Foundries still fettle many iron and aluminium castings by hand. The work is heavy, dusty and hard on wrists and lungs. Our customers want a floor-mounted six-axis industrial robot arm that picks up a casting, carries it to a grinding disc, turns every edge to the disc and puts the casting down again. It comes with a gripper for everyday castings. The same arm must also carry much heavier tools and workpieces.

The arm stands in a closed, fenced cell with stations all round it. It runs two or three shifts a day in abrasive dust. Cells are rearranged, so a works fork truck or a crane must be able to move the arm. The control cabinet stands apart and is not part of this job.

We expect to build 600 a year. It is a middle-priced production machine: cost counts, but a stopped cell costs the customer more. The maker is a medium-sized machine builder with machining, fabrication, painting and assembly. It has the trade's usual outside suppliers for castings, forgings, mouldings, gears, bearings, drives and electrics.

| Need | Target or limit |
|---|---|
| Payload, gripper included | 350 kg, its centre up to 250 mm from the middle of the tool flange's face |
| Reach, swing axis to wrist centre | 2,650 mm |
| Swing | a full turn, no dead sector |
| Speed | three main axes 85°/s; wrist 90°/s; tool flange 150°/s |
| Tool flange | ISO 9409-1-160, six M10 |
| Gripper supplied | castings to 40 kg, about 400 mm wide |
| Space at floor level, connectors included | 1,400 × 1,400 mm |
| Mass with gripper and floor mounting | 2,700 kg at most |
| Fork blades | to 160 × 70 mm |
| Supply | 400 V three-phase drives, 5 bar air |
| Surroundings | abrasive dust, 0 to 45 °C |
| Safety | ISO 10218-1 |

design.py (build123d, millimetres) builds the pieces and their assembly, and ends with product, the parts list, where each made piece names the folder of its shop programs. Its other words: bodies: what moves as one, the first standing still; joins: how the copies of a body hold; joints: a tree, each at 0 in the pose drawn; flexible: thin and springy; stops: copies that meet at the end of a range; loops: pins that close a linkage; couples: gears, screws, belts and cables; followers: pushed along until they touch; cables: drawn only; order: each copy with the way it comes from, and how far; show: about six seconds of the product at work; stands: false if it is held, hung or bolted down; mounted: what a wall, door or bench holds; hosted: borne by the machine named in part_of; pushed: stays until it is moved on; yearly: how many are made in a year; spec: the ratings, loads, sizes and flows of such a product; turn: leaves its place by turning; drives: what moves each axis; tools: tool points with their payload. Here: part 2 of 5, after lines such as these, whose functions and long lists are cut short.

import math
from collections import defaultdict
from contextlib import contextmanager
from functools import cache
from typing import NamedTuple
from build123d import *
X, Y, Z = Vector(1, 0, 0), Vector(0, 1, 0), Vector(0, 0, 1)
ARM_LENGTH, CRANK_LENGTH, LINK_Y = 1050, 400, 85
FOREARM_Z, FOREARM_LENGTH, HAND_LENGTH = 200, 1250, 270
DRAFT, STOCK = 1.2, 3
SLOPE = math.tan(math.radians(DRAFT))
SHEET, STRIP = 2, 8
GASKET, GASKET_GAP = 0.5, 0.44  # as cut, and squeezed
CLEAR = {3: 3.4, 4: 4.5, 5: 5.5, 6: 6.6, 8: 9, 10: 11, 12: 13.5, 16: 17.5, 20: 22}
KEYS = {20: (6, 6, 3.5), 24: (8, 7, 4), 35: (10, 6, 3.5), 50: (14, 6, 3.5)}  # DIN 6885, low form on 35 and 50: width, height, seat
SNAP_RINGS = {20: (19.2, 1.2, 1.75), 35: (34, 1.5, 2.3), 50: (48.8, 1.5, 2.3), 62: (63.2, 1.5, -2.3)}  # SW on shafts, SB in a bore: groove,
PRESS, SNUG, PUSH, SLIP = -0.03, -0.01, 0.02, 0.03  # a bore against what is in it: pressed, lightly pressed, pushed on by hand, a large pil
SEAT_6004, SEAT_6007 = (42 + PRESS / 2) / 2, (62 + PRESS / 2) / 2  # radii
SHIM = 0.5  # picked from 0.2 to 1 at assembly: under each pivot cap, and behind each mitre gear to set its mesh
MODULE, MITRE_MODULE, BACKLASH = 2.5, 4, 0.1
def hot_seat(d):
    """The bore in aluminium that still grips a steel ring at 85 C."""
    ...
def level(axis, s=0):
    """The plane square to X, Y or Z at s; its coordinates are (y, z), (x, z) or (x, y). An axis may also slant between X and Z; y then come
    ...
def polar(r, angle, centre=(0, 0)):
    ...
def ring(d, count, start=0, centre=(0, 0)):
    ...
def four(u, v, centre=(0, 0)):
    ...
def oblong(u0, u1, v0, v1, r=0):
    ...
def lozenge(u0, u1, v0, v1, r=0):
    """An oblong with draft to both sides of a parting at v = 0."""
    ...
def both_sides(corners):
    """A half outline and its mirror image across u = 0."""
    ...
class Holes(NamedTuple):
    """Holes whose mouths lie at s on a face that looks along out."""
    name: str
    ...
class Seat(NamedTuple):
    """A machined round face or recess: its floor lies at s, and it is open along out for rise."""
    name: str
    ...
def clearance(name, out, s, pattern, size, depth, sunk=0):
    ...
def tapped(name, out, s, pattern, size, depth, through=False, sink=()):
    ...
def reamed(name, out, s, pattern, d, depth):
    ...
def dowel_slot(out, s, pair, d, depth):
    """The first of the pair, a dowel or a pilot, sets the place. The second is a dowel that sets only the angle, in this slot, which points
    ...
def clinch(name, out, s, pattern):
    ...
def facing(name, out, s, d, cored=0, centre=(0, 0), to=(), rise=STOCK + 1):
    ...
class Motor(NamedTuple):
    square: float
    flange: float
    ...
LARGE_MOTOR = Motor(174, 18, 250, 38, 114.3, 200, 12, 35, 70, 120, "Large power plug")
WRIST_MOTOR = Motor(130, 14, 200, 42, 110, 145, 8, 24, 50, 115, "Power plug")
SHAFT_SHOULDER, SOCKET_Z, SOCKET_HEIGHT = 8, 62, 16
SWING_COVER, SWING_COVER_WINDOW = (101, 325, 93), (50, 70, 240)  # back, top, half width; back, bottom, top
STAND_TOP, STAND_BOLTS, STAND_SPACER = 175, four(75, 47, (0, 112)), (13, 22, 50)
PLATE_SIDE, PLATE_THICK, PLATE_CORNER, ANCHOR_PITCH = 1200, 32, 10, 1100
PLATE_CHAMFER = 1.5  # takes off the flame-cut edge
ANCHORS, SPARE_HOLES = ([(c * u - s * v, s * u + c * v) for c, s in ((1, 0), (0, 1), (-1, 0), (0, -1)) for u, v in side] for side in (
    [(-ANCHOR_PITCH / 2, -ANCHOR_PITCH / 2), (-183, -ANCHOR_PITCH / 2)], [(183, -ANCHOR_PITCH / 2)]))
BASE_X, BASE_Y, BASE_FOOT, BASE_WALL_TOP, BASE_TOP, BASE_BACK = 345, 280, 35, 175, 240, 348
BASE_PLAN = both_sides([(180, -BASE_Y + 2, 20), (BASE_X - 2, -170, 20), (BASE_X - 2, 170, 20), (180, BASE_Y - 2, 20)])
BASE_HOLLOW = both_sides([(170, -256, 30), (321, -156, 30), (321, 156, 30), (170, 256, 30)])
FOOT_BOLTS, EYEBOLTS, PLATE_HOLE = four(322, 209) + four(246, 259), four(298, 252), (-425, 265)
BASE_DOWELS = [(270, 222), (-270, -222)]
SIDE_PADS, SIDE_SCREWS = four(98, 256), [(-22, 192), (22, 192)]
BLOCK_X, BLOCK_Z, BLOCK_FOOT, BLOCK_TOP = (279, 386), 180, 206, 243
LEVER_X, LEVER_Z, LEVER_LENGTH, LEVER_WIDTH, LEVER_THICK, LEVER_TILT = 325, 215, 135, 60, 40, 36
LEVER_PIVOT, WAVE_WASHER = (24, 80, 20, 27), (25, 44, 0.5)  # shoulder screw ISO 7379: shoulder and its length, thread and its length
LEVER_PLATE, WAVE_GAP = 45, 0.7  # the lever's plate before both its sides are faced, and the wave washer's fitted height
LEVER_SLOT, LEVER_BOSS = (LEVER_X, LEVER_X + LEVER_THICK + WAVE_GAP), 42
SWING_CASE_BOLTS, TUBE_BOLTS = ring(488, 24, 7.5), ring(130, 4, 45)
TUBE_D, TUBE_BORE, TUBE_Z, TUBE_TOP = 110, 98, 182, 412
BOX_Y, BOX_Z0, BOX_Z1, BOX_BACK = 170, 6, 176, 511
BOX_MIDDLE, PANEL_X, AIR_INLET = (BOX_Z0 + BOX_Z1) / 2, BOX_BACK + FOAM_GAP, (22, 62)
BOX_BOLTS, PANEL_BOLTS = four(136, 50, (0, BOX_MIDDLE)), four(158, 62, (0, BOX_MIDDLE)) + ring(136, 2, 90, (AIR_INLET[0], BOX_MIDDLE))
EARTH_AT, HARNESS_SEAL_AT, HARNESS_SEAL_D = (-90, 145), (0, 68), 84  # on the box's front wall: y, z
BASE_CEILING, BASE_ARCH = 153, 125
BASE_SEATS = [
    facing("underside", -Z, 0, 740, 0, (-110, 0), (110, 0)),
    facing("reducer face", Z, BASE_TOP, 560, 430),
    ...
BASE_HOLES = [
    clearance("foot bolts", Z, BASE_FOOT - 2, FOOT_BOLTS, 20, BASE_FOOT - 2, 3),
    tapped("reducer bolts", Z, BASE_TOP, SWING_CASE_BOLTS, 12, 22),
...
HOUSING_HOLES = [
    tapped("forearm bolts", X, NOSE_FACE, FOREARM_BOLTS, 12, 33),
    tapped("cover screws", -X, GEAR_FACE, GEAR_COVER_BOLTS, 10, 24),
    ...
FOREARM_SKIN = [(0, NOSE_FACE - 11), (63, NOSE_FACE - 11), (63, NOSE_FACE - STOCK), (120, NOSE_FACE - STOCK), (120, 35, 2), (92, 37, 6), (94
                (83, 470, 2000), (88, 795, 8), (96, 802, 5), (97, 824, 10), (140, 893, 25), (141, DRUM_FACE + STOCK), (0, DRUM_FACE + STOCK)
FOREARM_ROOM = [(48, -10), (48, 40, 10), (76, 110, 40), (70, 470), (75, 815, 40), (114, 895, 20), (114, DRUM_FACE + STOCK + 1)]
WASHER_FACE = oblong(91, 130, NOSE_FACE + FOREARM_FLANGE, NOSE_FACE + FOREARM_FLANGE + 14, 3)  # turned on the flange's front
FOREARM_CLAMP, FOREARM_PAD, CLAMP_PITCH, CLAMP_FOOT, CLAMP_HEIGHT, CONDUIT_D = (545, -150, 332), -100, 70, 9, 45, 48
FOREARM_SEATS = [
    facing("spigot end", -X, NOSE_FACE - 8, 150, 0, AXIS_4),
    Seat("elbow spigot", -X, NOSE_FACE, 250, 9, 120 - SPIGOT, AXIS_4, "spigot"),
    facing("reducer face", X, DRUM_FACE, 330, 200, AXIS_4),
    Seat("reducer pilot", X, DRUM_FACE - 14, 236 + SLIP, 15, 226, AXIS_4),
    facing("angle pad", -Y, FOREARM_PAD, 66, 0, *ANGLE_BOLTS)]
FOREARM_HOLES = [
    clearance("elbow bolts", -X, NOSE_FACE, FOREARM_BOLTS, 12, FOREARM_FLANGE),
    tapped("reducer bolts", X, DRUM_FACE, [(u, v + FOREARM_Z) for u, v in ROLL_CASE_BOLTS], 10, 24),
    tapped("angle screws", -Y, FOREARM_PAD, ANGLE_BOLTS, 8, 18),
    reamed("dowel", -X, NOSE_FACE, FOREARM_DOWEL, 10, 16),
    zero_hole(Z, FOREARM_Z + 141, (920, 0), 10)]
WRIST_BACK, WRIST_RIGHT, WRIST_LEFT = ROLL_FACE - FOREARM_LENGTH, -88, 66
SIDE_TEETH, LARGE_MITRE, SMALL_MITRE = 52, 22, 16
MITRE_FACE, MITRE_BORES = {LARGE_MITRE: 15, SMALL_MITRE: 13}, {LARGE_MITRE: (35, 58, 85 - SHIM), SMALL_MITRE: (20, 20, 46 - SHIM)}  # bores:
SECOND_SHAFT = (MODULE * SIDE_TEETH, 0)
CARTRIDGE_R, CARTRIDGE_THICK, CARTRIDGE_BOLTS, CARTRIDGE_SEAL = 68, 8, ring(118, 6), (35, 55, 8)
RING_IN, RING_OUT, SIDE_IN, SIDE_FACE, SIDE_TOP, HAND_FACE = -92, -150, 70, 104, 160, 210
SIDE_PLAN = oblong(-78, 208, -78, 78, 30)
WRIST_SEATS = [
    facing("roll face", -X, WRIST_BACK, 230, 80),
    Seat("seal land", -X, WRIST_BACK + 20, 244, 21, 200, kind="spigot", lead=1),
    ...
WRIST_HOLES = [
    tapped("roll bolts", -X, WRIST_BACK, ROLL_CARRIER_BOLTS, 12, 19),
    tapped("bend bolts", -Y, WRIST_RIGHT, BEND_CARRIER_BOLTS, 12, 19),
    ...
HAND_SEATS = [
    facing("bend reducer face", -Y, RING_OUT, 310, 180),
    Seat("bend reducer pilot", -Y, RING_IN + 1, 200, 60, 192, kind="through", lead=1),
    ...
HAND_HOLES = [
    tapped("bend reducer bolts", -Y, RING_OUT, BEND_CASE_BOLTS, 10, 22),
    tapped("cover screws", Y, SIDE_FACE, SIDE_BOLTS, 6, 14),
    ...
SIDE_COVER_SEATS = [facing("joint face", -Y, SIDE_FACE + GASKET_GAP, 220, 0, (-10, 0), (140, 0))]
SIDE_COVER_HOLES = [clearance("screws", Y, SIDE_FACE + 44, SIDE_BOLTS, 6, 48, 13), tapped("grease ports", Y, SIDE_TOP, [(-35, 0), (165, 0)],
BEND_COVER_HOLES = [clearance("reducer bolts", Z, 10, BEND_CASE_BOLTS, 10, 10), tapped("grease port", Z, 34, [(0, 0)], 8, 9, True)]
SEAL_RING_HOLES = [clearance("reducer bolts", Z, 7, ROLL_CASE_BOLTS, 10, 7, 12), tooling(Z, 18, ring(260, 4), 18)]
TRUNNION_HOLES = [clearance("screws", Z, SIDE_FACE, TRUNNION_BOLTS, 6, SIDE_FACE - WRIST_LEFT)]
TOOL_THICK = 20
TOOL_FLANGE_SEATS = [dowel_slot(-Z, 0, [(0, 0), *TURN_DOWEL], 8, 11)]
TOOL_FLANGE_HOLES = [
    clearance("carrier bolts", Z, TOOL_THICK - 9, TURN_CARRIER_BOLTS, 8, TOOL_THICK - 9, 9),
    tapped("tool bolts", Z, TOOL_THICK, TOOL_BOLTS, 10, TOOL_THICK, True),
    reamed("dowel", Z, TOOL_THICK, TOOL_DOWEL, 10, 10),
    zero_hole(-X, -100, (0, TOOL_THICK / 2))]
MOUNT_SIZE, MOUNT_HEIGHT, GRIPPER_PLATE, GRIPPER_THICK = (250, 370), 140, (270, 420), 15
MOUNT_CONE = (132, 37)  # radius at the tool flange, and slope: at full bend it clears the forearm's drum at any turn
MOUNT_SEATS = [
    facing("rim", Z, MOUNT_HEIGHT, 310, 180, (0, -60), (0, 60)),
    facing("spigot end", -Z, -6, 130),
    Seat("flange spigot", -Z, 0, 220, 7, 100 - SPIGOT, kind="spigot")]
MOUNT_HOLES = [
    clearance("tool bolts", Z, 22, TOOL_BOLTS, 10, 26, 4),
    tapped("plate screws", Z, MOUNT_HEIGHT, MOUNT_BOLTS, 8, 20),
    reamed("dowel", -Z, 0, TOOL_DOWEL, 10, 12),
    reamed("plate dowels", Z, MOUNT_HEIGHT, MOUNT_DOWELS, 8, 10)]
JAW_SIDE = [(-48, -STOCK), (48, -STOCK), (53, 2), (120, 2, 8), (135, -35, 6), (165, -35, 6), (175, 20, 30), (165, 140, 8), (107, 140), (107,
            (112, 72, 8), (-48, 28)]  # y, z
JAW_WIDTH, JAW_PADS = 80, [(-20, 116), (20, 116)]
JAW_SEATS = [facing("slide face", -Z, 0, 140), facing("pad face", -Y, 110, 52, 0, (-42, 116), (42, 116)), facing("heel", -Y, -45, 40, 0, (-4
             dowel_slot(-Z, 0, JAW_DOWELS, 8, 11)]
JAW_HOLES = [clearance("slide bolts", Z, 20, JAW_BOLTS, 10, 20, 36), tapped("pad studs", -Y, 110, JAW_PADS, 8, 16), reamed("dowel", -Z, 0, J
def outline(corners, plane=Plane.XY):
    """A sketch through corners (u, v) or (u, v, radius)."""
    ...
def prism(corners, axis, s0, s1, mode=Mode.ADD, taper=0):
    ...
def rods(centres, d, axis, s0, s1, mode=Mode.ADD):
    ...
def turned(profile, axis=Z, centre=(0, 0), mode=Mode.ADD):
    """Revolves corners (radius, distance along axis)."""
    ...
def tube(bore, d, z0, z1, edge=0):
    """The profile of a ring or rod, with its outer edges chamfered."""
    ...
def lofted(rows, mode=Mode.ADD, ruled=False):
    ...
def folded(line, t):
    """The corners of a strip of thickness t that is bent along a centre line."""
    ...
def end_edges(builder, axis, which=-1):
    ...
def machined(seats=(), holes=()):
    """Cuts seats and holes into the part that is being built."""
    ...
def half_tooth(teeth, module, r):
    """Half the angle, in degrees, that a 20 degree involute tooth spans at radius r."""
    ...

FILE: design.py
def spur_teeth(teeth, z):
    pitch = MODULE * teeth / 2
    root, tip = pitch - 1.25 * MODULE, pitch + MODULE
    foot = max(root, pitch * math.cos(math.radians(20)))
    foot = root if foot - root < 0.3 else foot

    def flank(r, side, tooth=0):
        return polar(r, 360 * tooth / teeth + side * half_tooth(teeth, MODULE, r))
    with BuildLine() as one:
        for side in (-1, 1):
            ThreePointArc(flank(foot, side), flank(pitch, side), flank(tip, side))
            if foot > root:
                Line(flank(root, side), flank(foot, side))
        ThreePointArc(flank(tip, -1), flank(tip, 0), flank(tip, 1))
        ThreePointArc(flank(root, 1), flank(root, 0, 0.5), flank(root, -1, 1))
    rim = Wire([edge.rotate(Axis.Z, 360 * k / teeth) for k in range(teeth) for edge in one.edges()])
    return Pos(0, 0, z) * Face(rim, [Wire.make_circle(root - 2)])


def tip_radius(teeth):
    return MODULE * (teeth / 2 + 1)


def toothed(blank, teeth, z0, z1):
    """A turned blank with spur teeth from z0 to z1."""
    turned([(min(r, tip_radius(teeth) - 2.4 * MODULE), z) for r, z in blank])
    extrude(spur_teeth(teeth, z0), z1 - z0, dir=Z)


def keyway_top(d):
    return d / 2 + KEYS[d][1] - KEYS[d][2] + 0.3


def keyway(d, z0, z1):
    prism(oblong(0, keyway_top(d), -KEYS[d][0] / 2, KEYS[d][0] / 2), Z, z0, z1, Mode.SUBTRACT)


def keyseat(d, z, length):
    with BuildSketch(level(X, d / 2 - KEYS[d][2])) as sketch:
        with Locations((0, z)):
            SlotOverall(length + PRESS, KEYS[d][0] + PRESS, rotation=90)
    extrude(sketch.sketch, KEYS[d][2], dir=X, mode=Mode.SUBTRACT)


def boss(r, y0, y1, centre, edge=4):
    """A round boss along y, with draft from y0 to y1."""
    turned([(0, y0), (r, y0), (r - abs(y1 - y0) * SLOPE, y1, edge), (0, y1)], Y, centre)


def link_fork():
    """The fork at the end of crank and elbow housing."""
    p = LINK_PIVOT
    for y in (LINK_Y - p.fork - STOCK, LINK_Y + p.fork + STOCK):
        boss(p.r + 1.5, LINK_Y, y, TAIL, 2)
    rods([TAIL], p.sleeve - 8, Y, -50, 200, Mode.SUBTRACT)


# ================================================================ castings: each as cast, then machined
@cache
def base_casting():
    with BuildPart() as hollow:
        prism(BASE_HOLLOW, Z, -STOCK, BASE_CEILING, taper=2)
        fillet(end_edges(hollow, Z), 12)
        prism(oblong(298, 330, -128, 128, 8), Z, BASE_CEILING + 1, BASE_ARCH, Mode.SUBTRACT, 3)  # a lintel takes the stop block's bolts and dowels
        prism(oblong(280, 400, -120, 120), Z, -STOCK, BASE_ARCH, taper=3)  # arch for the harness
        prism(oblong(-400, -280, -22, 22), Z, -STOCK, 75, taper=3)  # notch for the locating block
    with BuildPart() as part:
        prism(BASE_PLAN, Z, -STOCK, BASE_WALL_TOP, taper=DRAFT)
        fillet(end_edges(part, Z), 6)
        prism(oblong(-BASE_X, BASE_X, -BASE_Y, BASE_Y, 14), Z, -STOCK, BASE_FOOT, taper=DRAFT)
        prism(oblong(300, BASE_BACK + 7, -174, 174, 6), Z, -STOCK, BASE_WALL_TOP + 3, taper=DRAFT)
        split(bisect_by=level(X, BASE_BACK), keep=Keep.BOTTOM)
        prism(oblong(-150, 150, -BASE_Y - 4, BASE_Y + 4, 8), Z, -STOCK, BASE_WALL_TOP - 9, taper=DRAFT)  # raised side panels
        for centre in SIDE_PADS:
            prism([(*p, 6) for p in four(52, 16, centre)], Z, BASE_WALL_TOP - 8, BASE_WALL_TOP + 5, taper=5)
        prism(oblong(-38, 38, -268, 268, 6), Z, BASE_WALL_TOP - 1, 208, taper=DRAFT)
        prism(oblong(BLOCK_X[0], BASE_BACK - 1, -128, 128, 6), Z, BASE_WALL_TOP - 1, BLOCK_Z + STOCK, taper=5)
        turned([(0, 160), (267, 160), (265, BASE_TOP + STOCK), (0, BASE_TOP + STOCK)])
        turned([(0, 140), (46, 140), (48, TUBE_Z + 4), (222, TUBE_Z + 4, 8), (225, 250), (0, 250)], mode=Mode.SUBTRACT)
        add(hollow.part, mode=Mode.SUBTRACT)
    return part.part


@cache
def make_base():
    with BuildPart() as part:
        add(base_casting())
        machined(BASE_SEATS, BASE_HOLES)
    return part.part


@cache
def stop_block_casting():
    (back, front), side = BLOCK_X, LEVER_WIDTH / 2 + 4
    apex = (0, LEVER_Z - LEVER_WIDTH / 2 / math.sin(math.radians(LEVER_TILT)))
    horn = [polar(y / math.sin(math.radians(LEVER_TILT)), 90 - LEVER_TILT, apex) for y in (side, (BLOCK_TOP - apex[1]) * math.tan(math.radians(LEVER_TILT)))]
    with BuildPart() as part:
        prism(both_sides([(124, BLOCK_Z - STOCK - 2), (124, BLOCK_FOOT + STOCK, 4), (84, BLOCK_FOOT + STOCK, 4), (84, BLOCK_TOP + 3, 6)]), X, back, front, taper=DRAFT)
        prism(both_sides([(side, BLOCK_Z - 10), (*horn[0], 20), (*horn[1], 12), (90, BLOCK_TOP), (90, BLOCK_TOP + 10)]), X, LEVER_SLOT[0] - STOCK, LEVER_SLOT[1] + STOCK, Mode.SUBTRACT)
        for face in LEVER_SLOT:
            rods([(0, LEVER_Z)], LEVER_BOSS, X, face - STOCK, face + STOCK)
        turned([(0, front), (20, front), (19, front + STOCK), (0, front + STOCK)], X, (0, LEVER_Z))
    return part.part


@cache
def make_stop_block():
    with BuildPart() as part:
        add(stop_block_casting())
        machined(BLOCK_SEATS, BLOCK_HOLES)
    return part.part


@cache
def swing_table_casting():
    tower = [(*polar(124.5, SWING_MOTOR_ANGLE + 45 + 90 * k, SWING_MOTOR_AT), 22) for k in range(4)]
    with BuildPart() as part:
        turned([(0, TABLE_Z), (TABLE_R, TABLE_Z), (TABLE_R - 1, 346, 6), (308, TABLE_TOP + STOCK), (254, TABLE_TOP + STOCK), (253, 365),
                (152, 365, 8), (146, 400, 12), (74, 400, 4), (72, 408), (0, 408)])
        prism(tower, Z, 360, SWING_MOTOR_Z + STOCK, taper=DRAFT)
        turned([(0, 310), (207, 310), (206, CARRIER_TOP - STOCK, 3), (126, CARRIER_TOP - STOCK), (124, 380, 5), (58, 380), (57, 415), (0, 415)], mode=Mode.SUBTRACT)
        turned([(0, 320), (42, 320), (41, 378), (0, 378)], Z, SWING_MOTOR_AT, Mode.SUBTRACT)
        turned([(0, 377), (41, 377), (49, SWING_MOTOR_Z + 10), (0, SWING_MOTOR_Z + 10)], Z, SWING_MOTOR_AT, Mode.SUBTRACT)
    return part.part


@cache
def make_swing_table():
    with BuildPart() as part:
        add(swing_table_casting())
        machined(TABLE_SEATS, TABLE_HOLES)
    return part.part


def horseshoe(r, back):
    """The turret's plan: round behind, straight at the sides, open to the front."""
    with BuildSketch(level(Z, 300)) as sketch:
        SlotCenterPoint((r - back + 500, 0), (r - back, 0), 2 * r)
    return sketch.sketch


@cache
def turret_casting():
    apex = (0, DOG_Z - DOG_R / math.sin(math.radians(DOG_FLANK)))
    with BuildPart() as dog:
        for y in (-70, 70):
            prism([(DOG_X[0], 300), (DOG_X[1], 300), (DOG_X[1], 450), (315, 400), (290, 400), (290, TABLE_TOP + 6), (DOG_X[0], TABLE_TOP + 6, 8)], Y, 0, y, taper=DRAFT)
        prism(both_sides([(*apex, DOG_R), polar(200, 90 - DOG_FLANK, apex)]), X, 280, 400, Mode.INTERSECT)
    with BuildPart() as room:
        prism(TURRET_ROOM, Y, -300, 300)
        extrude(horseshoe(TURRET_R - TURRET_WALL, 250), 1100, mode=Mode.INTERSECT)
    with BuildPart() as part:
        for side in (1, -1):
            prism(TURRET_SIDE, Y, 0, 280 * side, taper=DRAFT)
        extrude(horseshoe(TURRET_R, TURRET_R + 2), 1100, mode=Mode.INTERSECT)
        turned([(0, TABLE_TOP - STOCK), (FOOT_R, TABLE_TOP - STOCK), (FOOT_R, FOOT_TOP - 4, 8), (272, FOOT_TOP - 2, 12), (260, FOOT_TOP + 26), (0, FOOT_TOP + 26)])
        add(room.part, mode=Mode.SUBTRACT)
        wall, seat = TURRET_WALL - TURRET_R - 4, -LARGE_PAD[2]
        shelf = FRONT_STOPS[0].drawn([(8, -80), (-29, -PAD_SIZE[2]), (30, -PAD_SIZE[2])], 0, SHOULDER)
        prism(shelf + FRONT_STOPS[0].drawn([(42, -62, 8), (48, -108)], 0, SHOULDER), Y, wall, 45)
        prism(shelf + REAR_STOP.drawn([(-46, -112, 10), (-31, seat, 2), (38, seat, 10), (78, -78)], 0, SHOULDER), Y, wall, -50)
        rods(REAR_STOP.drawn([(4, -112)], 0, SHOULDER), 34, Y, wall + 6, 0, Mode.SUBTRACT)
        prism(UP_STOP.drawn([(-84, -105), (-40, seat, 10), (36, seat), (36, -80)], 0, SHOULDER), Y, 0, -wall)
        for y in (-70, 200):
            prism(TURRET_KEEL, Y, 0, y, taper=DRAFT)
        prism(EYE_ROOM, Y, LINK_Y - 82, LINK_Y + 82, Mode.SUBTRACT)
        add(dog.part)
        turned([(0, 340), (247, 340), (247, 366), (252, 369), (252, 480), (225, 520), (0, 520)], mode=Mode.SUBTRACT)
        rods(FOOT_TOOLING, 22, Z, TABLE_TOP - STOCK, TABLE_TOP + 8, Mode.SUBTRACT)
        for side in (1, -1):
            turned([(0, CHEEK_IN - STOCK), (239, CHEEK_IN - STOCK), (241, CHEEK_IN + 1), (CHEEK_R + 1, CHEEK_IN + 1, 10), (CHEEK_R - 2, CHEEK_OUT + STOCK, 12),
                    (0, CHEEK_OUT + STOCK)], Y * side, SHOULDER)
            turned([(0, 190), (234, 190), (227, 202), (227, 212), (215, 212), (215, 274), (209, 279), (209, 310), (0, 310)], Y * side, SHOULDER, Mode.SUBTRACT)
            prism(oblong(105, 315, 422, 472, 20), Y, 250 * side, (CHEEK_OUT + STOCK) * side, taper=2)
        rods([CABLE_PORT], CABLE_PORT_D - 2 * STOCK, Y, -CHEEK_OUT, CHEEK_OUT, Mode.SUBTRACT)
    return part.part


@cache
def make_turret():
    with BuildPart() as part:
        add(turret_casting())
        machined(TURRET_SEATS, TURRET_HOLES)
    return part.part


@cache
def shoulder_flange_casting():
    with BuildPart() as part:
        turned([(53, 288), (165, 288), (166, 282), (185, 282), (187, 292), (203, 292), (205, 282), (215, 282), (216, CHEEK_OUT - STOCK),
                (FLANGE_R + 1, CHEEK_OUT - STOCK), (FLANGE_R, FLANGE_RIM, 3), (176, FLANGE_RIM, 10), (158, FLANGE_FACE + STOCK), (54.5, FLANGE_FACE + STOCK)])
    return part.part


@cache
def make_shoulder_flange():
    with BuildPart() as part:
        add(shoulder_flange_casting())
        machined(FLANGE_SEATS, FLANGE_HOLES)
    return part.part


def reducer_recess(side):
    turned([(0, 144), (183, 144, 8), (185, 185), (0, 185)], Y * side, mode=Mode.SUBTRACT)


@cache
def lower_arm_casting():
    p, elbow, seat, ceiling = ELBOW_PIVOT, (0, ARM_LENGTH), -LARGE_PAD[2], ARM_FORK - ARM_BULKHEAD
    with BuildPart() as room:
        lofted(ARM_ROOM)
        split(bisect_by=level(Z, ceiling), keep=Keep.BOTTOM)
        fillet(end_edges(room, Z), 12)
    with BuildPart() as part:
        lofted(ARM_ROWS)
        lofted(ARM_NOSE, ruled=True)
        lofted(ARM_SHANK)
        turned([(0, -HUB_FACE - STOCK), (HUB_R - 3, -HUB_FACE - STOCK), (HUB_R + 1, HARNESS_GAP, 14), (110, HARNESS_GAP, 10), (108, HUB_END, 4), (0, HUB_END)], Y)
        for side in (1, -1):
            boss(p.r + 1, 130 * side, (p.fork + STOCK) * side, elbow)
        prism(REAR_STOP.struck([(-48, -1), (34, -1, 4), (22, 70, 10), (-82, 120)]), Y, -54, 1 - HUB_FACE, taper=DRAFT)
        prism(STRETCH_STOP.drawn([(-52, -112, 20), (-32, seat, 2), (36, seat, 6)]) + [(145, 285), (15, 285)], Y, 36, 176)
        prism(oblong(-p.gap, p.gap, ARM_FORK, 1200, 18), X, -150, 250, Mode.SUBTRACT)
        prism(ARM_CHANNEL, X, ARM_BACK, -120, Mode.SUBTRACT)
        add(room.part, mode=Mode.SUBTRACT)
        with BuildSketch(level(Z, ceiling)):
            with Locations((ARM_PORT_X, 0)):
                SlotOverall(*ARM_PORT, rotation=90)
        extrude(amount=ARM_BULKHEAD, mode=Mode.SUBTRACT)
        fillet(part.edges(Select.LAST).filter_by(Plane.XY), ARM_PORT_EDGE)
        lofted(ARM_THROAT, Mode.SUBTRACT)
        prism([(-30, 285), (44, 285), (-30, 360)], Y, 100, 176)
        prism(TUCK_STOP.drawn([(30, seat + 5), (-66, seat + 5)]) + [(-36, 470), (-12, 345)], Y, 124, 187)
        prism(TUCK_STOP.drawn([(-120, 0), (-120, seat), (64, seat, 4), (120, -30)]), Y, 120, 210, Mode.SUBTRACT)  # the pad lies in this notch
        turned([(0, -124), (203, -124, 15), (205, HARNESS_GAP - 22, 15), (80, HARNESS_GAP - 22, 10), (80, 60), (0, 60)], Y, mode=Mode.SUBTRACT)
        prism(oblong(*ARM_WINDOW, 30), X, 10, -120, Mode.SUBTRACT)
        reducer_recess(-1)
        rods([elbow], p.sleeve - 8, Y, -220, 220, Mode.SUBTRACT)
    return part.part


@cache
def make_lower_arm():
    with BuildPart() as part:
        add(lower_arm_casting())
        machined(ARM_SEATS, ARM_HOLES)
    return part.part


@cache
def crank_casting():
    with BuildPart() as part:
        turned([(0, 18), (63, 18), (64, 44), (68, 44), (69, 58), (HUB_R - 2, 58, 25), (HUB_R, LINK_Y), (HUB_R - 3, HUB_FACE + STOCK), (0, HUB_FACE + STOCK)], Y)
        for y in (62, 150):
            prism(CRANK_SIDE, Y, LINK_Y, y, taper=2)
        prism([(-400, 52), (-300, 54), (-238, 40, 10), (-250, -93, 20), (-400, -52)], Y, LINK_Y, 20, taper=2)
        for y in (54, HUB_FACE - 1):
            prism(STRETCH_STOP.struck([(-64, -1), (31, -1, 4), (24, 44, 10), (-90, 108)]), Y, LINK_Y, y, taper=DRAFT)
        prism(TUCK_STOP.struck([(80, -1), (-64, -1, 4), (-64, 24, 4), (80, 36)]), Y, LINK_Y, 186, taper=DRAFT)
        turned([(0, HUB_FACE + STOCK), (HUB_R + 6, HUB_FACE + STOCK), (HUB_R + 8, 190), (0, 190)], Y, mode=Mode.SUBTRACT)
        link_fork()
        prism(LINK_SLOT, Y, LINK_Y - LINK_PIVOT.gap, LINK_Y + LINK_PIVOT.gap, Mode.SUBTRACT)
        for y in (22, 148):
            prism(UP_STOP.struck([(-40, 0), (33, 0, 3), (33, 22, 8), (-40, 32)]), Y, LINK_Y, y, taper=DRAFT)
        reducer_recess(1)
        prism(CRANK_ROOM, Y, 84, 128, Mode.SUBTRACT)
        rods([polar(130, -21)], 104, Y, 84, 150, Mode.SUBTRACT)  # evens the wall behind the lug
        turned([(0, 42), (36, 42, 8), (40, 80, 10), (156, 80, 15), (160, 150), (0, 150)], Y, mode=Mode.SUBTRACT)
    return part.part


@cache
def make_crank():
    with BuildPart() as part:
        add(crank_casting())
        machined(CRANK_SEATS, CRANK_HOLES)
    return part.part


@cache
def link_casting():
    p = LINK_PIVOT
    with BuildPart() as part:
        lofted([(z, back, front, -half, half, 14) for z, back, front, half in LINK_ROWS])
        for z in (0, ARM_LENGTH):
            y = p.eye + STOCK
            turned([(0, -y), (p.r - 1, -y), (p.r, 0), (p.r - 1, y), (0, y)], Y, (0, z))
            turned([(0, -y), (31.5, -y), (30.5, 0), (31.5, y), (0, y)], Y, (0, z), Mode.SUBTRACT)
    return part.part


@cache
def make_link():
    with BuildPart() as part:
        add(link_casting())
        machined(LINK_SEATS, LINK_HOLES)
    return part.part


def gear_room():
    mouth = GEAR_FACE - 10
    with BuildSketch(level(X, mouth)) as well:
        for centre, r in GEAR_WELL:
            with Locations(centre):
                Circle(r)
        SlotCenterPoint(*TOP_WELL)
        offset(amount=20)
        offset(amount=-20)
    for sketch, floor in ((outline(GEAR_ROOM, level(X, mouth)), GEAR_STEP), (well.sketch, GEAR_FLOOR - STOCK)):
        with BuildPart() as room:
            extrude(sketch, floor - mouth, taper=DRAFT)
            fillet(end_edges(room, X), 12)
        add(room.part, mode=Mode.SUBTRACT)

@cache
def elbow_housing_casting():
    p = ELBOW_PIVOT
    with BuildPart() as tail:
        prism(TAIL_FLARE, Z, 30, 100)
        prism(TAIL_HAUNCH, X, -300, -80, Mode.INTERSECT)
        for y in (-112, TAIL_LEFT):
            prism(TAIL_ROOT, Y, 0, y, taper=DRAFT)
        for y in (TAIL_SIDE, TAIL_LEFT):
            prism(TAIL_OUTLINE, Y, 0, y, taper=DRAFT)
        prism(TAIL_CHEEK, Y, 20, 151, taper=DRAFT)
        prism(TAIL_SWEEP, Y, -120, 210, Mode.SUBTRACT)
        link_fork()
        prism(TAIL_SLOT, Y, LINK_Y - LINK_PIVOT.gap, LINK_Y + LINK_PIVOT.gap, Mode.SUBTRACT)
        prism(TAIL_POCKET, Y, TAIL_SIDE, TAIL_WEB[0], Mode.SUBTRACT, taper=2)
        prism(TAIL_RECESS, Y, 152, TAIL_WEB[1], Mode.SUBTRACT, taper=2)
    with BuildPart() as part:
        prism(HOUSING_BACK, X, -160, -20)
        prism(lozenge(GEAR_FACE - 8, -36, -215, 215), Z, 50, 450, Mode.INTERSECT)
        turned([(0, -60), (128, -60), (120, -25, 20), (120, NOSE_FACE + STOCK), (0, NOSE_FACE + STOCK)], X, AXIS_4)
        for side in (1, -1):
            prism(oblong(-132, -52, 100, 285, 14), Y, 200 * side, (HOUSING_SIDE + STOCK) * side, taper=3)
            boss(ELBOW_BOSS, 0, (p.eye + STOCK) * side, (0, 0))
        add(tail.part)
        gear_room()
        rods([ROOT_CORE[0]], ROOT_CORE[1], Y, -126, 96, Mode.SUBTRACT)
        rods([AXIS_4], 70, X, -70, 20, Mode.SUBTRACT)
        rods([(0, 0)], p.race - 12, Y, -140, 140, Mode.SUBTRACT)
    return part.part


@cache
def make_elbow_housing():
    with BuildPart() as part:
        add(elbow_housing_casting())
        machined(HOUSING_SEATS, HOUSING_HOLES)
    return part.part


GEAR_COVER_SEATS = [
    facing("motor face", -X, MOTOR_FACE, 380, 0, (-130, 240), (130, 240)),
    facing("joint face", X, GEAR_FACE - GASKET_GAP, 380, 0, (-130, 240), (130, 240)),
    *(Seat("motor pilot", X, MOTOR_FACE - 0.5, WRIST_MOTOR.pilot, 23, 100, at, "through") for at in WRIST_MOTORS.values()),
    Seat("bearing seat", X, WHEELS[6].back - 14, hot_seat(47), 13, 0, AXIS_4, lead=1),
    Seat("bearing relief", X, SHAFTS[6][2] - 2, 40, 7, 0, AXIS_4),
    *(Seat("hood pad", X, MOTOR_FACE - 0.5, 22, 42, 0, (side * (HOUSING_SIDE + 11), 105), "through", (side * (HOUSING_SIDE + 11), 290)) for side in (1, -1)),
    dowel_slot(X, GEAR_FACE, GEAR_COVER_DOWELS, 10, 16)]
GEAR_COVER_HOLES = [
    clearance("screws", -X, MOTOR_FACE + 11, GEAR_COVER_BOLTS, 10, 32, 11),
    tapped("motor bolts", -X, MOTOR_FACE, [p for at in WRIST_MOTORS.values() for p in WRIST_MOTOR.bolts(at)], 8, 13),
    reamed("dowel", X, GEAR_FACE, GEAR_COVER_DOWELS[:1], 10, 16),
    *(tapped("hood screws", Y * side, HOUSING_SIDE * side, HOOD_BOLTS, 6, 13) for side in (1, -1))]


@cache
def gear_cover_casting():
    mouth, floor = GEAR_FACE + 5, -159
    with BuildPart() as part:
        prism(HOUSING_BACK, X, GEAR_FACE + STOCK, MOTOR_FACE - STOCK, taper=DRAFT)
        prism(oblong(-HOUSING_SIDE - STOCK, HOUSING_SIDE + STOCK, 122, 273, 5), X, GEAR_FACE + STOCK, MOTOR_FACE - STOCK, taper=DRAFT)
        for centre, r in COVER_POCKETS:
            turned([(0, mouth), (r, mouth), (r - (mouth - floor) * SLOPE, floor), (0, floor)], X, centre, Mode.SUBTRACT)
        turned([(0, -160), (36, -160), (34, WHEELS[6].back - 2), (0, WHEELS[6].back - 2)], X, AXIS_4)
        for at in WRIST_MOTORS.values():
            turned([(0, -150), (52, -150), (51, -190), (0, -190)], X, at, Mode.SUBTRACT)
    return part.part


@cache
def make_gear_cover():
    with BuildPart() as part:
        add(gear_cover_casting())
        machined(GEAR_COVER_SEATS, GEAR_COVER_HOLES)
    return part.part


@cache
def forearm_casting():
    x = FOREARM_CLAMP[0]
    with BuildPart() as part:
        for side in (1, -1):
            prism(oblong(x - 56, x + 56, FOREARM_PAD - STOCK, -60, 4), Z, FOREARM_Z, FOREARM_Z + 20 * side, taper=2)
        turned(FOREARM_SKIN, X, AXIS_4)
        turned([(0, FOREARM_ROOM[0][1]), *FOREARM_ROOM, (0, FOREARM_ROOM[-1][1])], X, AXIS_4, Mode.SUBTRACT)
    return part.part


@cache
def make_forearm():
    with BuildPart() as part:
        add(forearm_casting())
        turned(WASHER_FACE, X, AXIS_4, Mode.SUBTRACT)
        machined(FOREARM_SEATS, FOREARM_HOLES)
    return part.part


@cache
def wrist_body_casting():
    back, right, left = WRIST_BACK - STOCK, WRIST_RIGHT - STOCK, WRIST_LEFT + STOCK
    with BuildPart() as part:
        turned([(0, back), (103, back), (103, -222, 3), (72, -212, 20), (60, -120, 100), (60, 0), (0, 0)], X)
        turned([(0, right), (85, right), (85, -62, 5), (63, -54, 8), (62, left), (0, left)], Y)
        turned([(0, -260), (45, -260), (45, -212), (52, -202), (50, -120), (50, 0), (0, 0)], X, mode=Mode.SUBTRACT)
        turned([(0, -100), (46, -100), (46, -70), (52, -62), (52, 30, 10), (44, 48), (33, 48), (33, 80), (0, 80)], Y, mode=Mode.SUBTRACT)
    return part.part


@cache
def make_wrist_body():
    with BuildPart() as part:
        add(wrist_body_casting())
        machined(WRIST_SEATS, WRIST_HOLES)
    return part.part


@cache
def tilt_housing_casting():
    front, right, left = HAND_FACE + STOCK, RING_OUT - STOCK, SIDE_FACE + STOCK
    with BuildPart() as part:
        turned([(0, RING_IN), (126, RING_IN, 5), (124, right), (0, right)], Y)
        prism(SIDE_PLAN, Y, SIDE_IN, left, taper=DRAFT)
        turned([(0, 128), (40, 128), (106, 174, 12), (106, front), (0, front)], X)
        turned([(0, -48), (45, -48, 12), (45, 38), (58, 48), (58, 75), (0, 75)], Y, SECOND_SHAFT)
        loft([outline(oblong(x0, x1, -half, half, 14), level(Y, y)) for y, x0, x1, half in (
            (-40, 150, 200, 50), (-93, 100, 202, 64), (-143, 84, 150, 60))], ruled=True)  # bridge from ring to drum
        rods([(0, 0)], 194, Y, -160, -85, Mode.SUBTRACT)
        rods([(0, 0)], 106, Y, 60, 120, Mode.SUBTRACT)
        turned([(0, -39), (37.5, -39, 4), (37.5, 44), (33, 48), (33, 120), (0, 120)], Y, SECOND_SHAFT, Mode.SUBTRACT)
        turned([(0, 134), (36.5, 134), (38, 176), (50, 189), (81, 189), (81, 220), (0, 220)], X, mode=Mode.SUBTRACT)
    return part.part


@cache
def make_tilt_housing():
    with BuildPart() as part:
        add(tilt_housing_casting())
        machined(HAND_SEATS, HAND_HOLES)
    return part.part


@cache
def side_cover_casting():
    with BuildPart() as part:
        prism(SIDE_PLAN, Y, SIDE_FACE - STOCK, SIDE_TOP, taper=DRAFT)
        fillet(end_edges(part, Y), 8)
        for centre in ((0, 0), SECOND_SHAFT):
            turned([(0, 98), (71.5, 98), (70, 149, 8), (0, 149)], Y, centre, Mode.SUBTRACT)
    return part.part


@cache
def make_side_cover():
    with BuildPart() as part:
        add(side_cover_casting())
        machined(SIDE_COVER_SEATS, SIDE_COVER_HOLES)
    return part.part


BEND_COVER_SEATS = [facing("joint face", -Z, 0, 300, 170), Seat("bolt face", Z, 10, 256, 6, 204, kind="spigot")]


@cache
def bend_cover_casting():
    with BuildPart() as part:
        turned([(0, 26), (68, 26, 10), (90, 12, 6), (92, -STOCK), (124, -STOCK), (123.5, 13), (101, 13), (100, 18, 4), (72, 34, 14), (0, 34)])
    return part.part


@cache
def make_bend_cover():
    with BuildPart() as part:
        add(bend_cover_casting())
        machined(BEND_COVER_SEATS, BEND_COVER_HOLES)
    return part.part


@cache
def gripper_mount_casting():
    (u, v), top = (size / 2 for size in MOUNT_SIZE), MOUNT_HEIGHT + STOCK

    def cone(r):
        turned([(0, 0), (r, 0), polar(300, MOUNT_CONE[1], (r, 0)), (0, 300)], mode=Mode.INTERSECT)
    with BuildPart() as hollow:
        prism(oblong(23 - u, u - 23, 23 - v, v - 23, 60), Z, top, 24, taper=2)
        fillet(end_edges(hollow, Z, 0), 6)
        cone(MOUNT_CONE[0] - 35)
    with BuildPart() as part:
        prism(oblong(-u, u, -v, v, 80), Z, top, 4, taper=2)
        fillet(end_edges(part, Z, 0), 18)
        cone(MOUNT_CONE[0])
        turned([(0, -9), (53, -9), (54, -STOCK), (100, -STOCK), (102, 10), (0, 10)])
        add(hollow.part, mode=Mode.SUBTRACT)
    return part.part


@cache
def make_gripper_mount():
    with BuildPart() as part:
        add(gripper_mount_casting())
        machined(MOUNT_SEATS, MOUNT_HOLES)
    return part.part


@cache
def jaw_casting():
    with BuildPart() as part:
        for side in (1, -1):
            prism(JAW_SIDE, X, 0, side * JAW_WIDTH / 2, taper=DRAFT)
            prism([(62, 18, 8), (158, 18, 8), (153, 76, 8), (62, 40, 8)], X, side * JAW_WIDTH / 2, side * 18, Mode.SUBTRACT, taper=5)
    return part.part


@cache
def make_jaw():
    with BuildPart() as part:
        add(jaw_casting())
        machined(JAW_SEATS, JAW_HOLES)
    return part.part


# ================================================================ turned pieces: profiles of (radius, z)
CABLE_TUBE = [(TUBE_BORE / 2 + 2, 0), (72.4, 0), (72.9, 0.5), (72.9, 8), (57, 8), (57, 173), (TUBE_D / 2, 173), (TUBE_D / 2, TUBE_TOP - TUBE_Z - 3),
              (TUBE_D / 2 - 1, TUBE_TOP - TUBE_Z), (TUBE_BORE / 2 + 2, TUBE_TOP - TUBE_Z), (TUBE_BORE / 2, TUBE_TOP - TUBE_Z - 2), (TUBE_BORE / 2, 2)]
CABLE_TUBE_HOLES = [clearance("screws", Z, 8, TUBE_BOLTS, 6, 8)]
ELBOW_CAP_HOLES = [clearance("screws", Z, 5, ELBOW_CAP_BOLTS, 8, 5, 9)]
SEAL_RING = [(115.5, 0), (141, 0), (141, 17), (140, 18), (104, 18), (104, 15), (115, 15), (115, 0.5)]
# The cartridge is screwed to the wrist body, and sealed against it and against shaft 5. Its flange centres the roll reducer's carrier, and stands clear of the recess's floor.
CARTRIDGE = [(CARTRIDGE_SEAL[1] / 2 + 0.5, -CARTRIDGE_THICK), (CARTRIDGE_R - 0.5, -CARTRIDGE_THICK), (CARTRIDGE_R - 0.02, 0.5 - CARTRIDGE_THICK), (CARTRIDGE_R - 0.02, 0),
             (47.98, 0), (47.98, 34), (42, 44), (42, 169), (41, 170), (31.5, 170), (SEAT_6007, 169.5), (SEAT_6007, 137), (26, 137),
             (26, 1), (CARTRIDGE_SEAL[1] / 2, 1), (CARTRIDGE_SEAL[1] / 2, 1 - CARTRIDGE_THICK)]
CARTRIDGE_RING = (62, 165, 1)
CARTRIDGE_HOLES = [clearance("screws", -Z, -CARTRIDGE_THICK, CARTRIDGE_BOLTS, 6, CARTRIDGE_THICK)]
TRUNNION = [(21.5, 46), (27, 46), (27, 54), (35.5, 54), (35.98, 54.5), (35.98, WRIST_LEFT), (49.5, WRIST_LEFT), (50, WRIST_LEFT + 0.5), (50, SIDE_FACE - 1), (49.5, SIDE_FACE),
            (21.5, SIDE_FACE), (SEAT_6004, SIDE_FACE - 0.5), (SEAT_6004, 92), (18, 92), (18, 58), (SEAT_6004, 58), (SEAT_6004, 46.5)]
TOOL_FLANGE = [(0, -4), (29.5, -4), (29.98, -3.5), (29.98, 0), (99, 0), (100, 1), (100, TOOL_THICK - 1), (99, TOOL_THICK), (50.5, TOOL_THICK),
               (50, TOOL_THICK - 0.5), (50, TOOL_THICK - 8), (0, TOOL_THICK - 8)]
BEARING_SPACER = tube(20.2, 26, 58, 92, 0.5)  # takes the end screws' pull past the balls
CROSS_SHAFT = (26, 132.5)
CROSS_KEYS = [(36, 16), (121, 16)]  # middle, length
CROSS_SHAFT_HOLES = [tapped("end screw", -Z, CROSS_SHAFT[0], [(0, 0)], 6, 16), tapped("end screw", Z, CROSS_SHAFT[1], [(0, 0)], 6, 16)]
SHAFT_KEYS = {4: [WHEELS[4].keyseat, (932, 36)], 5: [WHEELS[5].keyseat, (FOREARM_LENGTH - 74, 20)], 6: [WHEELS[6].keyseat, (FOREARM_LENGTH - 36, 16)]}
SHAFT_HOLES = {6: [tapped("end screw", Z, SHAFTS[6][3], [(0, 0)], 6, 16), tapped("draws the wheel on", -Z, SHAFTS[6][2], [(0, 0)], 8, 14)],
               **{axis: [Holes("seal seat", -Z, SHAFTS[axis][2], [(0, 0)], d, width, "blind")] for axis, (_, d, width) in SHAFT_SEALS.items()}}
STEADY_SEATS = [reamed("bush seat", out, end, [(0, 0)], STEADY_BUSH[1], STEADY_DEPTH) for out, end in zip((-Z, Z), SHAFTS[5][2:])]
SHAFT_HOLES[5] += [*STEADY_SEATS, *(seat._replace(name="relief", d=seat.d + 0.2, depth=STEADY_DEPTH - STEADY_BUSH[2], kind="blind") for seat in STEADY_SEATS)]
LINK_PIN_HOLES = [tapped("cap screw", Z * side, LINK_PIVOT.fork * side, [(0, 0)], 16, 31) for side in (1, -1)]
ELBOW_PIN_HOLES = [tapped("puller", Z, ELBOW_PIVOT.fork - SHIM, [(0, 0)], 20, 32)]
# Ground to the length that gives the two cones their preload. The caps seat on the pin's ends, and the shim nips sleeve, cones and spacer against its head.
LINK_SPACER = tube(LINK_PIVOT.pin + 0.2, 58, *((LINK_PIVOT.eye - LINK_PIVOT.seal - LINK_PIVOT.width) * side for side in (-1, 1)), 0.5)


def pin_journals(p):
    """Shank and head: diameter, from, to. A link pin goes right through; the elbow has a stub from each side, which its cap draws in as far as the shim allows."""
    shoulder = p.eye - p.seal
    tip, end = (-p.fork, p.fork) if p is LINK_PIVOT else (shoulder - p.width - 3, p.fork - SHIM)
    return (p.pin - SNUG, tip, shoulder), (p.sleeve + PIN_PRESS, shoulder, end)


def pin_profile(p):
    shank, head = (tube(0, *journal, 1.5) for journal in pin_journals(p))
    return [*shank[:3], (shank[2][0], head[0][1]), *head[1:]]


def sleeve_profile(p):
    """Pressed into the fork, its bore closes on the pin."""
    z0, z1 = p.eye - p.seal, p.fork - SHIM
    return [*tube(0, p.sleeve + PIN_PRESS, z0, z1, 1)[1:-1], *bore_wall(p.pin, z0, z1, PUSH)]


def ring_groove(d, face, side):
    """The section of a snap ring's groove: from and to in radius, then along the axis."""
    groove, t, height = SNAP_RINGS[d]
    return groove / 2, groove / 2 + height, *sorted((face, face + side * (t + 0.1)))


def shaft_skin(axis):
    (d, _, back, front), (deep, long) = SHAFTS[axis], SHAFT_LEAD
    return [(d / 2 - deep, back), (d / 2, back + long), (d / 2, front - long), (d / 2 - deep, front)]


def cap_profile(p):
    return tube(0 if p is ELBOW_PIVOT else CLEAR[16], p.cap, 0, p.cap_thick, 1)


def lathe_part(profile, holes=(), seats=()):
    with BuildPart() as part:
        turned(profile)
        machined(seats, holes)
    return part.part


@cache
def make_cable_tube():
    return lathe_part(CABLE_TUBE, CABLE_TUBE_HOLES)


@cache
def make_elbow_pin():
    return lathe_part(pin_profile(ELBOW_PIVOT), ELBOW_PIN_HOLES)


@cache
def make_link_pin():
    return lathe_part(pin_profile(LINK_PIVOT), LINK_PIN_HOLES)


@cache
def make_link_spacer():
    return lathe_part(LINK_SPACER)


@cache
def make_link_sleeve():
    return lathe_part(sleeve_profile(LINK_PIVOT))


@cache
def make_elbow_cap():
    return lathe_part(cap_profile(ELBOW_PIVOT), ELBOW_CAP_HOLES)


@cache
def make_link_cap():
    return lathe_part(cap_profile(LINK_PIVOT))


@cache
def make_seal_ring():
    return lathe_part(SEAL_RING, SEAL_RING_HOLES)


@cache
def make_cartridge():
    with BuildPart() as part:
        turned(CARTRIDGE)
        turned(oblong(*ring_groove(*CARTRIDGE_RING)), mode=Mode.SUBTRACT)
        machined(holes=CARTRIDGE_HOLES)
    return part.part


@cache
def make_trunnion():
    return lathe_part(TRUNNION, TRUNNION_HOLES)


@cache
def make_bearing_spacer():
    return lathe_part(BEARING_SPACER)


@cache
def make_tool_flange():
    return lathe_part(TOOL_FLANGE, TOOL_FLANGE_HOLES, TOOL_FLANGE_SEATS)


@cache
def make_cross_shaft():
    with BuildPart() as part:
        turned(tube(0, 20, *CROSS_SHAFT, 0.5))
        for z, length in CROSS_KEYS:
            keyseat(20, z, length)
        machined(holes=CROSS_SHAFT_HOLES)
    return part.part


@cache
def make_shaft(axis):
    d, bore, back, front = SHAFTS[axis]
    with BuildPart() as part:
        turned([(bore / 2, back), *shaft_skin(axis), (bore / 2, front)])
        for face, side in SHAFT_RINGS[axis]:
            turned(oblong(*ring_groove(d, face, side)), mode=Mode.SUBTRACT)
        for z, length in SHAFT_KEYS[axis]:
            keyseat(d, z, length)
        machined(holes=SHAFT_HOLES[axis])
    return part.part


# ================================================================ gears
# After hardening, bores and bearing seats are ground. Located on them, the spur gears' flanks are power-honed to ISO 1328 grade 5, for 15 m/s,
# and the mitre gears are lapped in pairs, which stay together. A mesh then has 0.2 of backlash.
CENTRE_GEAR = [(98.5, 0), (tip_radius(SWING_TEETH[1]), 0), (tip_radius(SWING_TEETH[1]), CENTRE_GEAR_WIDTH), (66.5, CENTRE_GEAR_WIDTH),
               (66, CENTRE_GEAR_WIDTH - 0.5), (66, 4), (CENTRE_GEAR_PILOT / 2, 4), (CENTRE_GEAR_PILOT / 2, 0.5)]  # carried by the reducer's input, clear of the cable tube
CENTRE_GEAR_HOLES = [clearance("screws", Z, CENTRE_GEAR_WIDTH - 9, CENTRE_GEAR_BOLTS, 8, 15, 9)]
SIDE_GEAR_Z = (104, 113, 133)  # hub end, then the teeth


def bore_wall(d, z0, z1, fit=PRESS):
    """A gear's bore from z1 down to z0, with its lead-ins."""
    r = (d + fit) / 2
    return [(r + 0.5, z1), (r, z1 - 0.5), (r, z0 + 0.5), (r + 0.5, z0)]


SIDE_GEAR = [(13, SIDE_GEAR_Z[0]), (18, SIDE_GEAR_Z[1]), (tip_radius(SIDE_TEETH), SIDE_GEAR_Z[1]), (tip_radius(SIDE_TEETH), SIDE_GEAR_Z[2]),
             *bore_wall(20, SIDE_GEAR_Z[0], SIDE_GEAR_Z[2])]


class Pinion(NamedTuple):
    """Keyed, pushed on by hand, so that no force passes the motor's bearings, and clamped against the shaft's shoulder by the end screw; z runs from the motor's face along its shaft."""
    motor: Motor
    teeth: int
    z0: float
    z1: float
    nose: float = 0  # the end of a journal that slides into a 6808

    @property
    def journal(self):
        return 40 - PUSH, self.nose - 10, self.nose

    @property
    def washer(self):
        return self.motor.shaft + 6, self.motor.reach + 1  # diameter, seat

    @property
    def profile(self):
        hub, tip, (d, seat) = self.motor.shaft / 2 + 10, tip_radius(self.teeth), self.washer
        room = [(d / 2 + 1, self.z1), (d / 2 + 1, seat)] if self.z1 > seat else [(hub, self.z1), (hub, seat)]
        if self.nose:
            r, start = self.journal[0] / 2, self.journal[1]
            room = [(hub, self.z1), (hub, start), (r, start), (r, self.nose - 1), (r - 1, self.nose), (d / 2 + 1, self.nose), room[1]]
        return [(hub, SHAFT_SHOULDER), (hub, self.z0), (tip, self.z0), (tip, self.z1), *room, *bore_wall(self.motor.shaft, SHAFT_SHOULDER, seat, PUSH)]


PINIONS = {1: Pinion(LARGE_MOTOR, SWING_TEETH[0], SWING_MOTOR_Z - CENTRE_GEAR_Z - CENTRE_GEAR_WIDTH - 2, SWING_MOTOR_Z - CENTRE_GEAR_Z + 2),
           **{axis: Pinion(WRIST_MOTOR, PINION_TEETH, w.front - w.lead - WHEEL_WIDTH - 2 - MOTOR_FACE, w.front - w.lead + 2 - MOTOR_FACE, PINION_NOSES.get(axis, MOTOR_FACE) - MOTOR_FACE)
              for axis, w in WHEELS.items()}}
WHEEL_SEAT = (2 * SEAT_6007, WHEELS[4].front - WHEELS[5].front - 14, WHEELS[4].front - WHEELS[5].front)  # in wheel 4, for shaft 5's bearing: diameter, from, to


def wheel_profile(axis):
    """z runs back from the wheel's front face. Wheel 4's hub runs in the gear room's seal."""
    w = WHEELS[axis]
    hub, tip, (d, floor, end), back = w.hub / 2, tip_radius(w.teeth), WHEEL_SEAT, w.lead + WHEEL_WIDTH
    nose = [(hub - 3, 0), (hub - 1, 0.5), (hub, 2.5)] if axis == 4 else [(hub - w.lead / 20, 0), (hub, w.lead / 8)]
    rim, bore = [*nose, (hub, w.lead), (tip, w.lead), (tip, back)], bore_wall(SHAFTS[axis][0], 0, w.length, w.fit)
    if axis == 4:
        return [*rim, (d / 2 + 9, back), (d / 2 + 9, end), (d / 2 + 0.5, end), (d / 2, end - 0.5), (d / 2, floor), (d / 2 - 2.5, floor), (d / 2 - 2.5, w.length), *bore]
    return [*rim, *[(hub + 2, back), (hub, w.length)] * (w.length > back), *bore]


@cache
def make_centre_gear():
    with BuildPart() as part:
        toothed(CENTRE_GEAR, SWING_TEETH[1], 0, CENTRE_GEAR_WIDTH)
        machined(holes=CENTRE_GEAR_HOLES)
    return part.part


@cache
def make_pinion(axis):
    p = PINIONS[axis]
    with BuildPart() as part:
        toothed(p.profile, p.teeth, p.z0, p.z1)
        keyway(p.motor.shaft, 0, p.washer[1])
    return part.part


@cache
def make_wheel(axis):
    w = WHEELS[axis]
    with BuildPart() as part:
        toothed(wheel_profile(axis), w.teeth, w.lead, w.lead + WHEEL_WIDTH)
        keyway(SHAFTS[axis][0], 0, w.length)
        machined(holes=w.holes)
    return part.part


@cache
def make_side_gear():
    with BuildPart() as part:
        toothed(SIDE_GEAR, SIDE_TEETH, *SIDE_GEAR_Z[1:])
        keyway(20, SIDE_GEAR_Z[0], SIDE_GEAR_Z[2])
    return part.part


def cone_distance(teeth):
    return MITRE_MODULE * teeth / math.sqrt(2)


def mitre_profile(teeth):
    """A mitre gear's blank; the apex of its cones is the origin."""
    heel = cone_distance(teeth)

    def corner(distance, height):
        rise = height * MITRE_MODULE * distance / heel
        return round((distance + rise) / math.sqrt(2), 2), round((distance - rise) / math.sqrt(2), 2)
    toe = heel - MITRE_FACE[teeth]
    rim = [corner(toe, -1.3), corner(toe, 0.85), corner(heel, 0.85), corner(heel, -2)]
    end = MITRE_BORES[teeth][2]
    if teeth == SMALL_MITRE:
        return [*rim, (18, rim[-1][1]), (18, 43), (13, end), *bore_wall(20, rim[0][1], end)]
    return [(rim[0][0], 46), *rim, (30, 58), (27, 58), (27, 82), (22, end), *bore_wall(35, 58, end), (SEAT_6004, 58), (SEAT_6004, 46.5), (21.5, 46)]


def mitre_gap(teeth, distance):
    """A tooth gap on +x, in the plane square to the pitch cone at that distance from the apex."""
    heel = cone_distance(teeth)
    virtual, k = 2 * heel / MITRE_MODULE, distance / heel

    def flank(height, side):
        r = heel + height * MITRE_MODULE
        v, u = polar(r, side * (180 / virtual - half_tooth(virtual, MITRE_MODULE, r)))
        return u * k, (v - heel) * k
    along = Vector(1, 0, 1).normalized()
    with BuildSketch(Plane(along * distance, -Y, along)) as sketch:
        with BuildLine():
            for side in (1, -1):
                ThreePointArc(flank(-0.66, side), flank(0.1, side), flank(1, side))
            ThreePointArc(flank(-0.66, 1), flank(-1.18, 0), flank(-0.66, -1))
            Line(flank(1, 1), flank(1, -1))
        make_face()
    return sketch.sketch


@cache
def make_mitre_gear(teeth):
    heel = cone_distance(teeth)
    with BuildPart() as gap:
        loft([mitre_gap(teeth, heel - MITRE_FACE[teeth] - 0.5), mitre_gap(teeth, heel + 0.5)], ruled=True)
    with BuildPart() as part:
        turned(mitre_profile(teeth))
        with PolarLocations(0, teeth):
            add(gap.part, mode=Mode.SUBTRACT)
        keyway(*MITRE_BORES[teeth])
    return part.part


# ================================================================ plate, tube and sheet
FLOOR_PLATE_HOLES = [Holes("anchors", Z, PLATE_THICK, ANCHORS + SPARE_HOLES, 24, PLATE_THICK), tapped("base bolts", Z, PLATE_THICK, FOOT_BOLTS, 20, PLATE_THICK, True),
                     reamed("dowels", Z, PLATE_THICK, BASE_DOWELS, 16, 20), Holes("spare hole", Z, PLATE_THICK, [PLATE_HOLE], 18, PLATE_THICK)]


@cache
def make_floor_plate():
    with BuildPart() as part:
        prism([(*p, PLATE_CORNER) for p in four(PLATE_SIDE / 2, PLATE_SIDE / 2)], Z, 0, PLATE_THICK)
        chamfer(end_edges(part, Z), PLATE_CHAMFER)
        machined(holes=FLOOR_PLATE_HOLES)
    return part.part


@cache
def make_fork_pocket():
    with BuildPart() as part:
        with BuildSketch(level(X, FORK_X[0])):
            RectangleRounded(*FORK_SECTION, 2 * FORK_WALL)
            RectangleRounded(*(size - 2 * FORK_WALL for size in FORK_SECTION), FORK_WALL, mode=Mode.SUBTRACT)
        extrude(amount=FORK_X[1] - FORK_X[0])
    return part.part


@cache
def make_fork_plate():
    with BuildPart() as part:
        prism([(105, 422, 10), (315, 422, 10), (420, 490, 10), (420, 555, 10), (70, 555, 10), (70, 480, 10)], Y, -FORK_PLATE / 2, FORK_PLATE / 2)
        rods(FORK_BOLTS, CLEAR[16], Y, -FORK_PLATE, FORK_PLATE, Mode.SUBTRACT)
    return part.part


LEVER_SEATS = [facing("side", out, s, LEVER_WIDTH + 20, to=(0, LEVER_LENGTH)) for out, s in ((-X, 0), (X, LEVER_THICK))]
LEVER_HOLES = [reamed("pivot", X, LEVER_THICK, [(0, 0)], LEVER_PIVOT[0], LEVER_THICK + 6)]


@cache
def stop_lever_blank():
    with BuildPart() as part:
        with BuildSketch(level(X, LEVER_THICK / 2)):
            SlotCenterPoint((0, LEVER_LENGTH / 2), (0, 0), LEVER_WIDTH)
        extrude(amount=LEVER_PLATE / 2, both=True)
    return part.part


@cache
def make_stop_lever():
    with BuildPart() as part:
        add(stop_lever_blank())
        machined(LEVER_SEATS, LEVER_HOLES)
    return part.part


CONNECTOR_BOX_HOLES = [clinch("switch and lamp screws", Z, BOX_Z1 + 1, ring(90, 2, 90, SWITCH_AT) + ring(44, 2, 90, LAMP_AT))]

BOX_FRAME_HOLES = [clinch("panel screws", X, BOX_BACK, PANEL_BOLTS)]
BATTERY_BOARD_BOLTS = [(BATTERY_BOARD_AT[0] + v, BATTERY_BOARD_AT[1] + u) for u, v in BOARD_HOLES]
BOX_INSIDE = both_sides([(BOX_Y - 1, BOX_Z0), (BOX_Y - 1, BOX_Z1 - 1, SHEET)])
PANEL_OUTLINE = oblong(-BOX_Y - 1, BOX_Y + 1, BOX_Z0, BOX_Z1 + 1, 4)
BOX_WINDOW = [(y, BOX_MIDDLE + side * z, 4) for side in (-1, 1) for y, z in [
    (148, 74), (AIR_INLET[0] + 20, 74), (AIR_INLET[0] + 8, 58), (AIR_INLET[0] - 8, 58), (AIR_INLET[0] - 20, 74), (-148, 74)][::side]]


@cache
def make_connector_box():
    with BuildPart() as part:
        prism(folded([(-BOX_Y, BOX_Z0), (-BOX_Y, BOX_Z1), (BOX_Y, BOX_Z1), (BOX_Y, BOX_Z0)], SHEET), X, BASE_BACK, BOX_BACK)
        rods([SWITCH_AT, LAMP_AT], 12, Z, BOX_Z1 - 2, BOX_Z1 + 2, Mode.SUBTRACT)
        machined(holes=CONNECTOR_BOX_HOLES)
    return part.part


@cache
def make_box_tray():
    """The connector box's floor and front wall"""
    wall = (X, BASE_BACK, BASE_BACK + SHEET, Mode.SUBTRACT)
    with BuildPart() as part:
        prism(folded([(BASE_BACK + 1, BOX_Z1), (BASE_BACK + 1, BOX_Z0 + 1), (BOX_BACK - SHEET, BOX_Z0 + 1)], SHEET), Y, -BOX_Y, BOX_Y)
        prism(BOX_INSIDE, X, BASE_BACK, BOX_BACK, Mode.INTERSECT)
        rods(BOX_BOLTS, CLEAR[6], *wall)
        rods([EARTH_AT], CLEAR[8], *wall)
        rods([HARNESS_SEAL_AT], HARNESS_SEAL_D, *wall)
        rods(BATTERY_BOARD_BOLTS, STANDOFF[0], *wall)
    return part.part


@cache
def make_box_frame():
    with BuildPart() as part:
        prism(BOX_INSIDE, X, BOX_BACK - SHEET, BOX_BACK)
        prism(BOX_WINDOW, X, BOX_BACK - SHEET, BOX_BACK, Mode.SUBTRACT)
        machined(holes=BOX_FRAME_HOLES)
    return part.part


PLUG_BOLTS, BATTERY_BOLTS = four(16, 65), four(38, 68)  # Han 24 B bulkhead housing; battery case
PANEL_UNITS = {"Power inlet": (POWER_INLET, PLUG_BOLTS), "Shoulder power inlet": (SHOULDER_INLET, PLUG_BOLTS), "Signal inlet": (SIGNAL_INLET, PLUG_BOLTS),
               "Air inlet": (AIR_INLET, ring(36, 2, 90)), "Battery case": (BATTERY_AT, BATTERY_BOLTS)}
PANEL_HOLES = [clinch("fitting screws", X, PANEL_X + SHEET, [(y + u, z + v) for (y, z), bolts in PANEL_UNITS.values() for u, v in bolts])]


@cache
def make_connector_panel():
    span = (X, PANEL_X, PANEL_X + SHEET)
    with BuildPart() as part:
        prism(PANEL_OUTLINE, *span)
        for at in (POWER_INLET, SHOULDER_INLET, SIGNAL_INLET):
            prism([(*p, 2) for p in four(18, 56, at)], *span, Mode.SUBTRACT)
        prism([(*p, 2) for p in four(39, 61, BATTERY_AT)], *span, Mode.SUBTRACT)
        rods([AIR_INLET], 18, *span, Mode.SUBTRACT)
        rods(PANEL_BOLTS, CLEAR[4], *span, Mode.SUBTRACT)
        machined(holes=PANEL_HOLES)
    return part.part


STAND_HOLES = [clearance("motor bolts", -Z, LARGE_MOTOR.flange, [p for p in LARGE_MOTOR.bolts() if p[0] > 0], 12, STRIP),
               tapped("cover screws", X, SWING_COVER[0] - 1, STAND_BOLTS, 6, STRIP, True)]


@cache
def make_cover_stand():
    """Stands on spacers under the swing motor's two outer bolts; x points away from the swing axis"""
    back, foot, half = SWING_COVER[0] - 1 - STRIP / 2, LARGE_MOTOR.flange + STRIP / 2, LARGE_MOTOR.square / 2
    with BuildPart() as part:
        prism(folded([(56, foot), (back, foot), (back, STAND_TOP)], STRIP), Y, -half, half)
        prism([(40, -85), (81, -44), (81, 44), (40, 85)], Z, 0, 30, Mode.SUBTRACT)
        prism(oblong(-44, 44, -20, STAND_TOP - 40, 15), X, 50, 110, Mode.SUBTRACT)
        machined(holes=STAND_HOLES)
    return part.part


@cache
def make_swing_cover():
    back, top, half = SWING_COVER
    with BuildPart() as part:
        prism(folded([(back, 22), (back, top), (-25, top)], SHEET), Y, 5 - half, half - 5)
        prism(folded([(-8, half), (back, half), (back, -half), (-8, -half)], SHEET), Z, 22, top - 3)
        prism([(-60, 0), (-60, 285), (40, 285, 6), (40, 0)], Y, 80, 100, Mode.SUBTRACT)  # way for the plugs
        prism(oblong(half - 5, 100, 0, 110), X, 0, 110, Mode.SUBTRACT)  # clears the turret's wall
        prism(oblong(-60, *SWING_COVER_WINDOW, 8), Y, -100, -80, Mode.SUBTRACT)
        prism(oblong(4, 60, 0, 95, 6), X, back - 2, back + 2, Mode.SUBTRACT)
        rods(STAND_BOLTS, CLEAR[6], X, back - 2, back + 2, Mode.SUBTRACT)
    return part.part
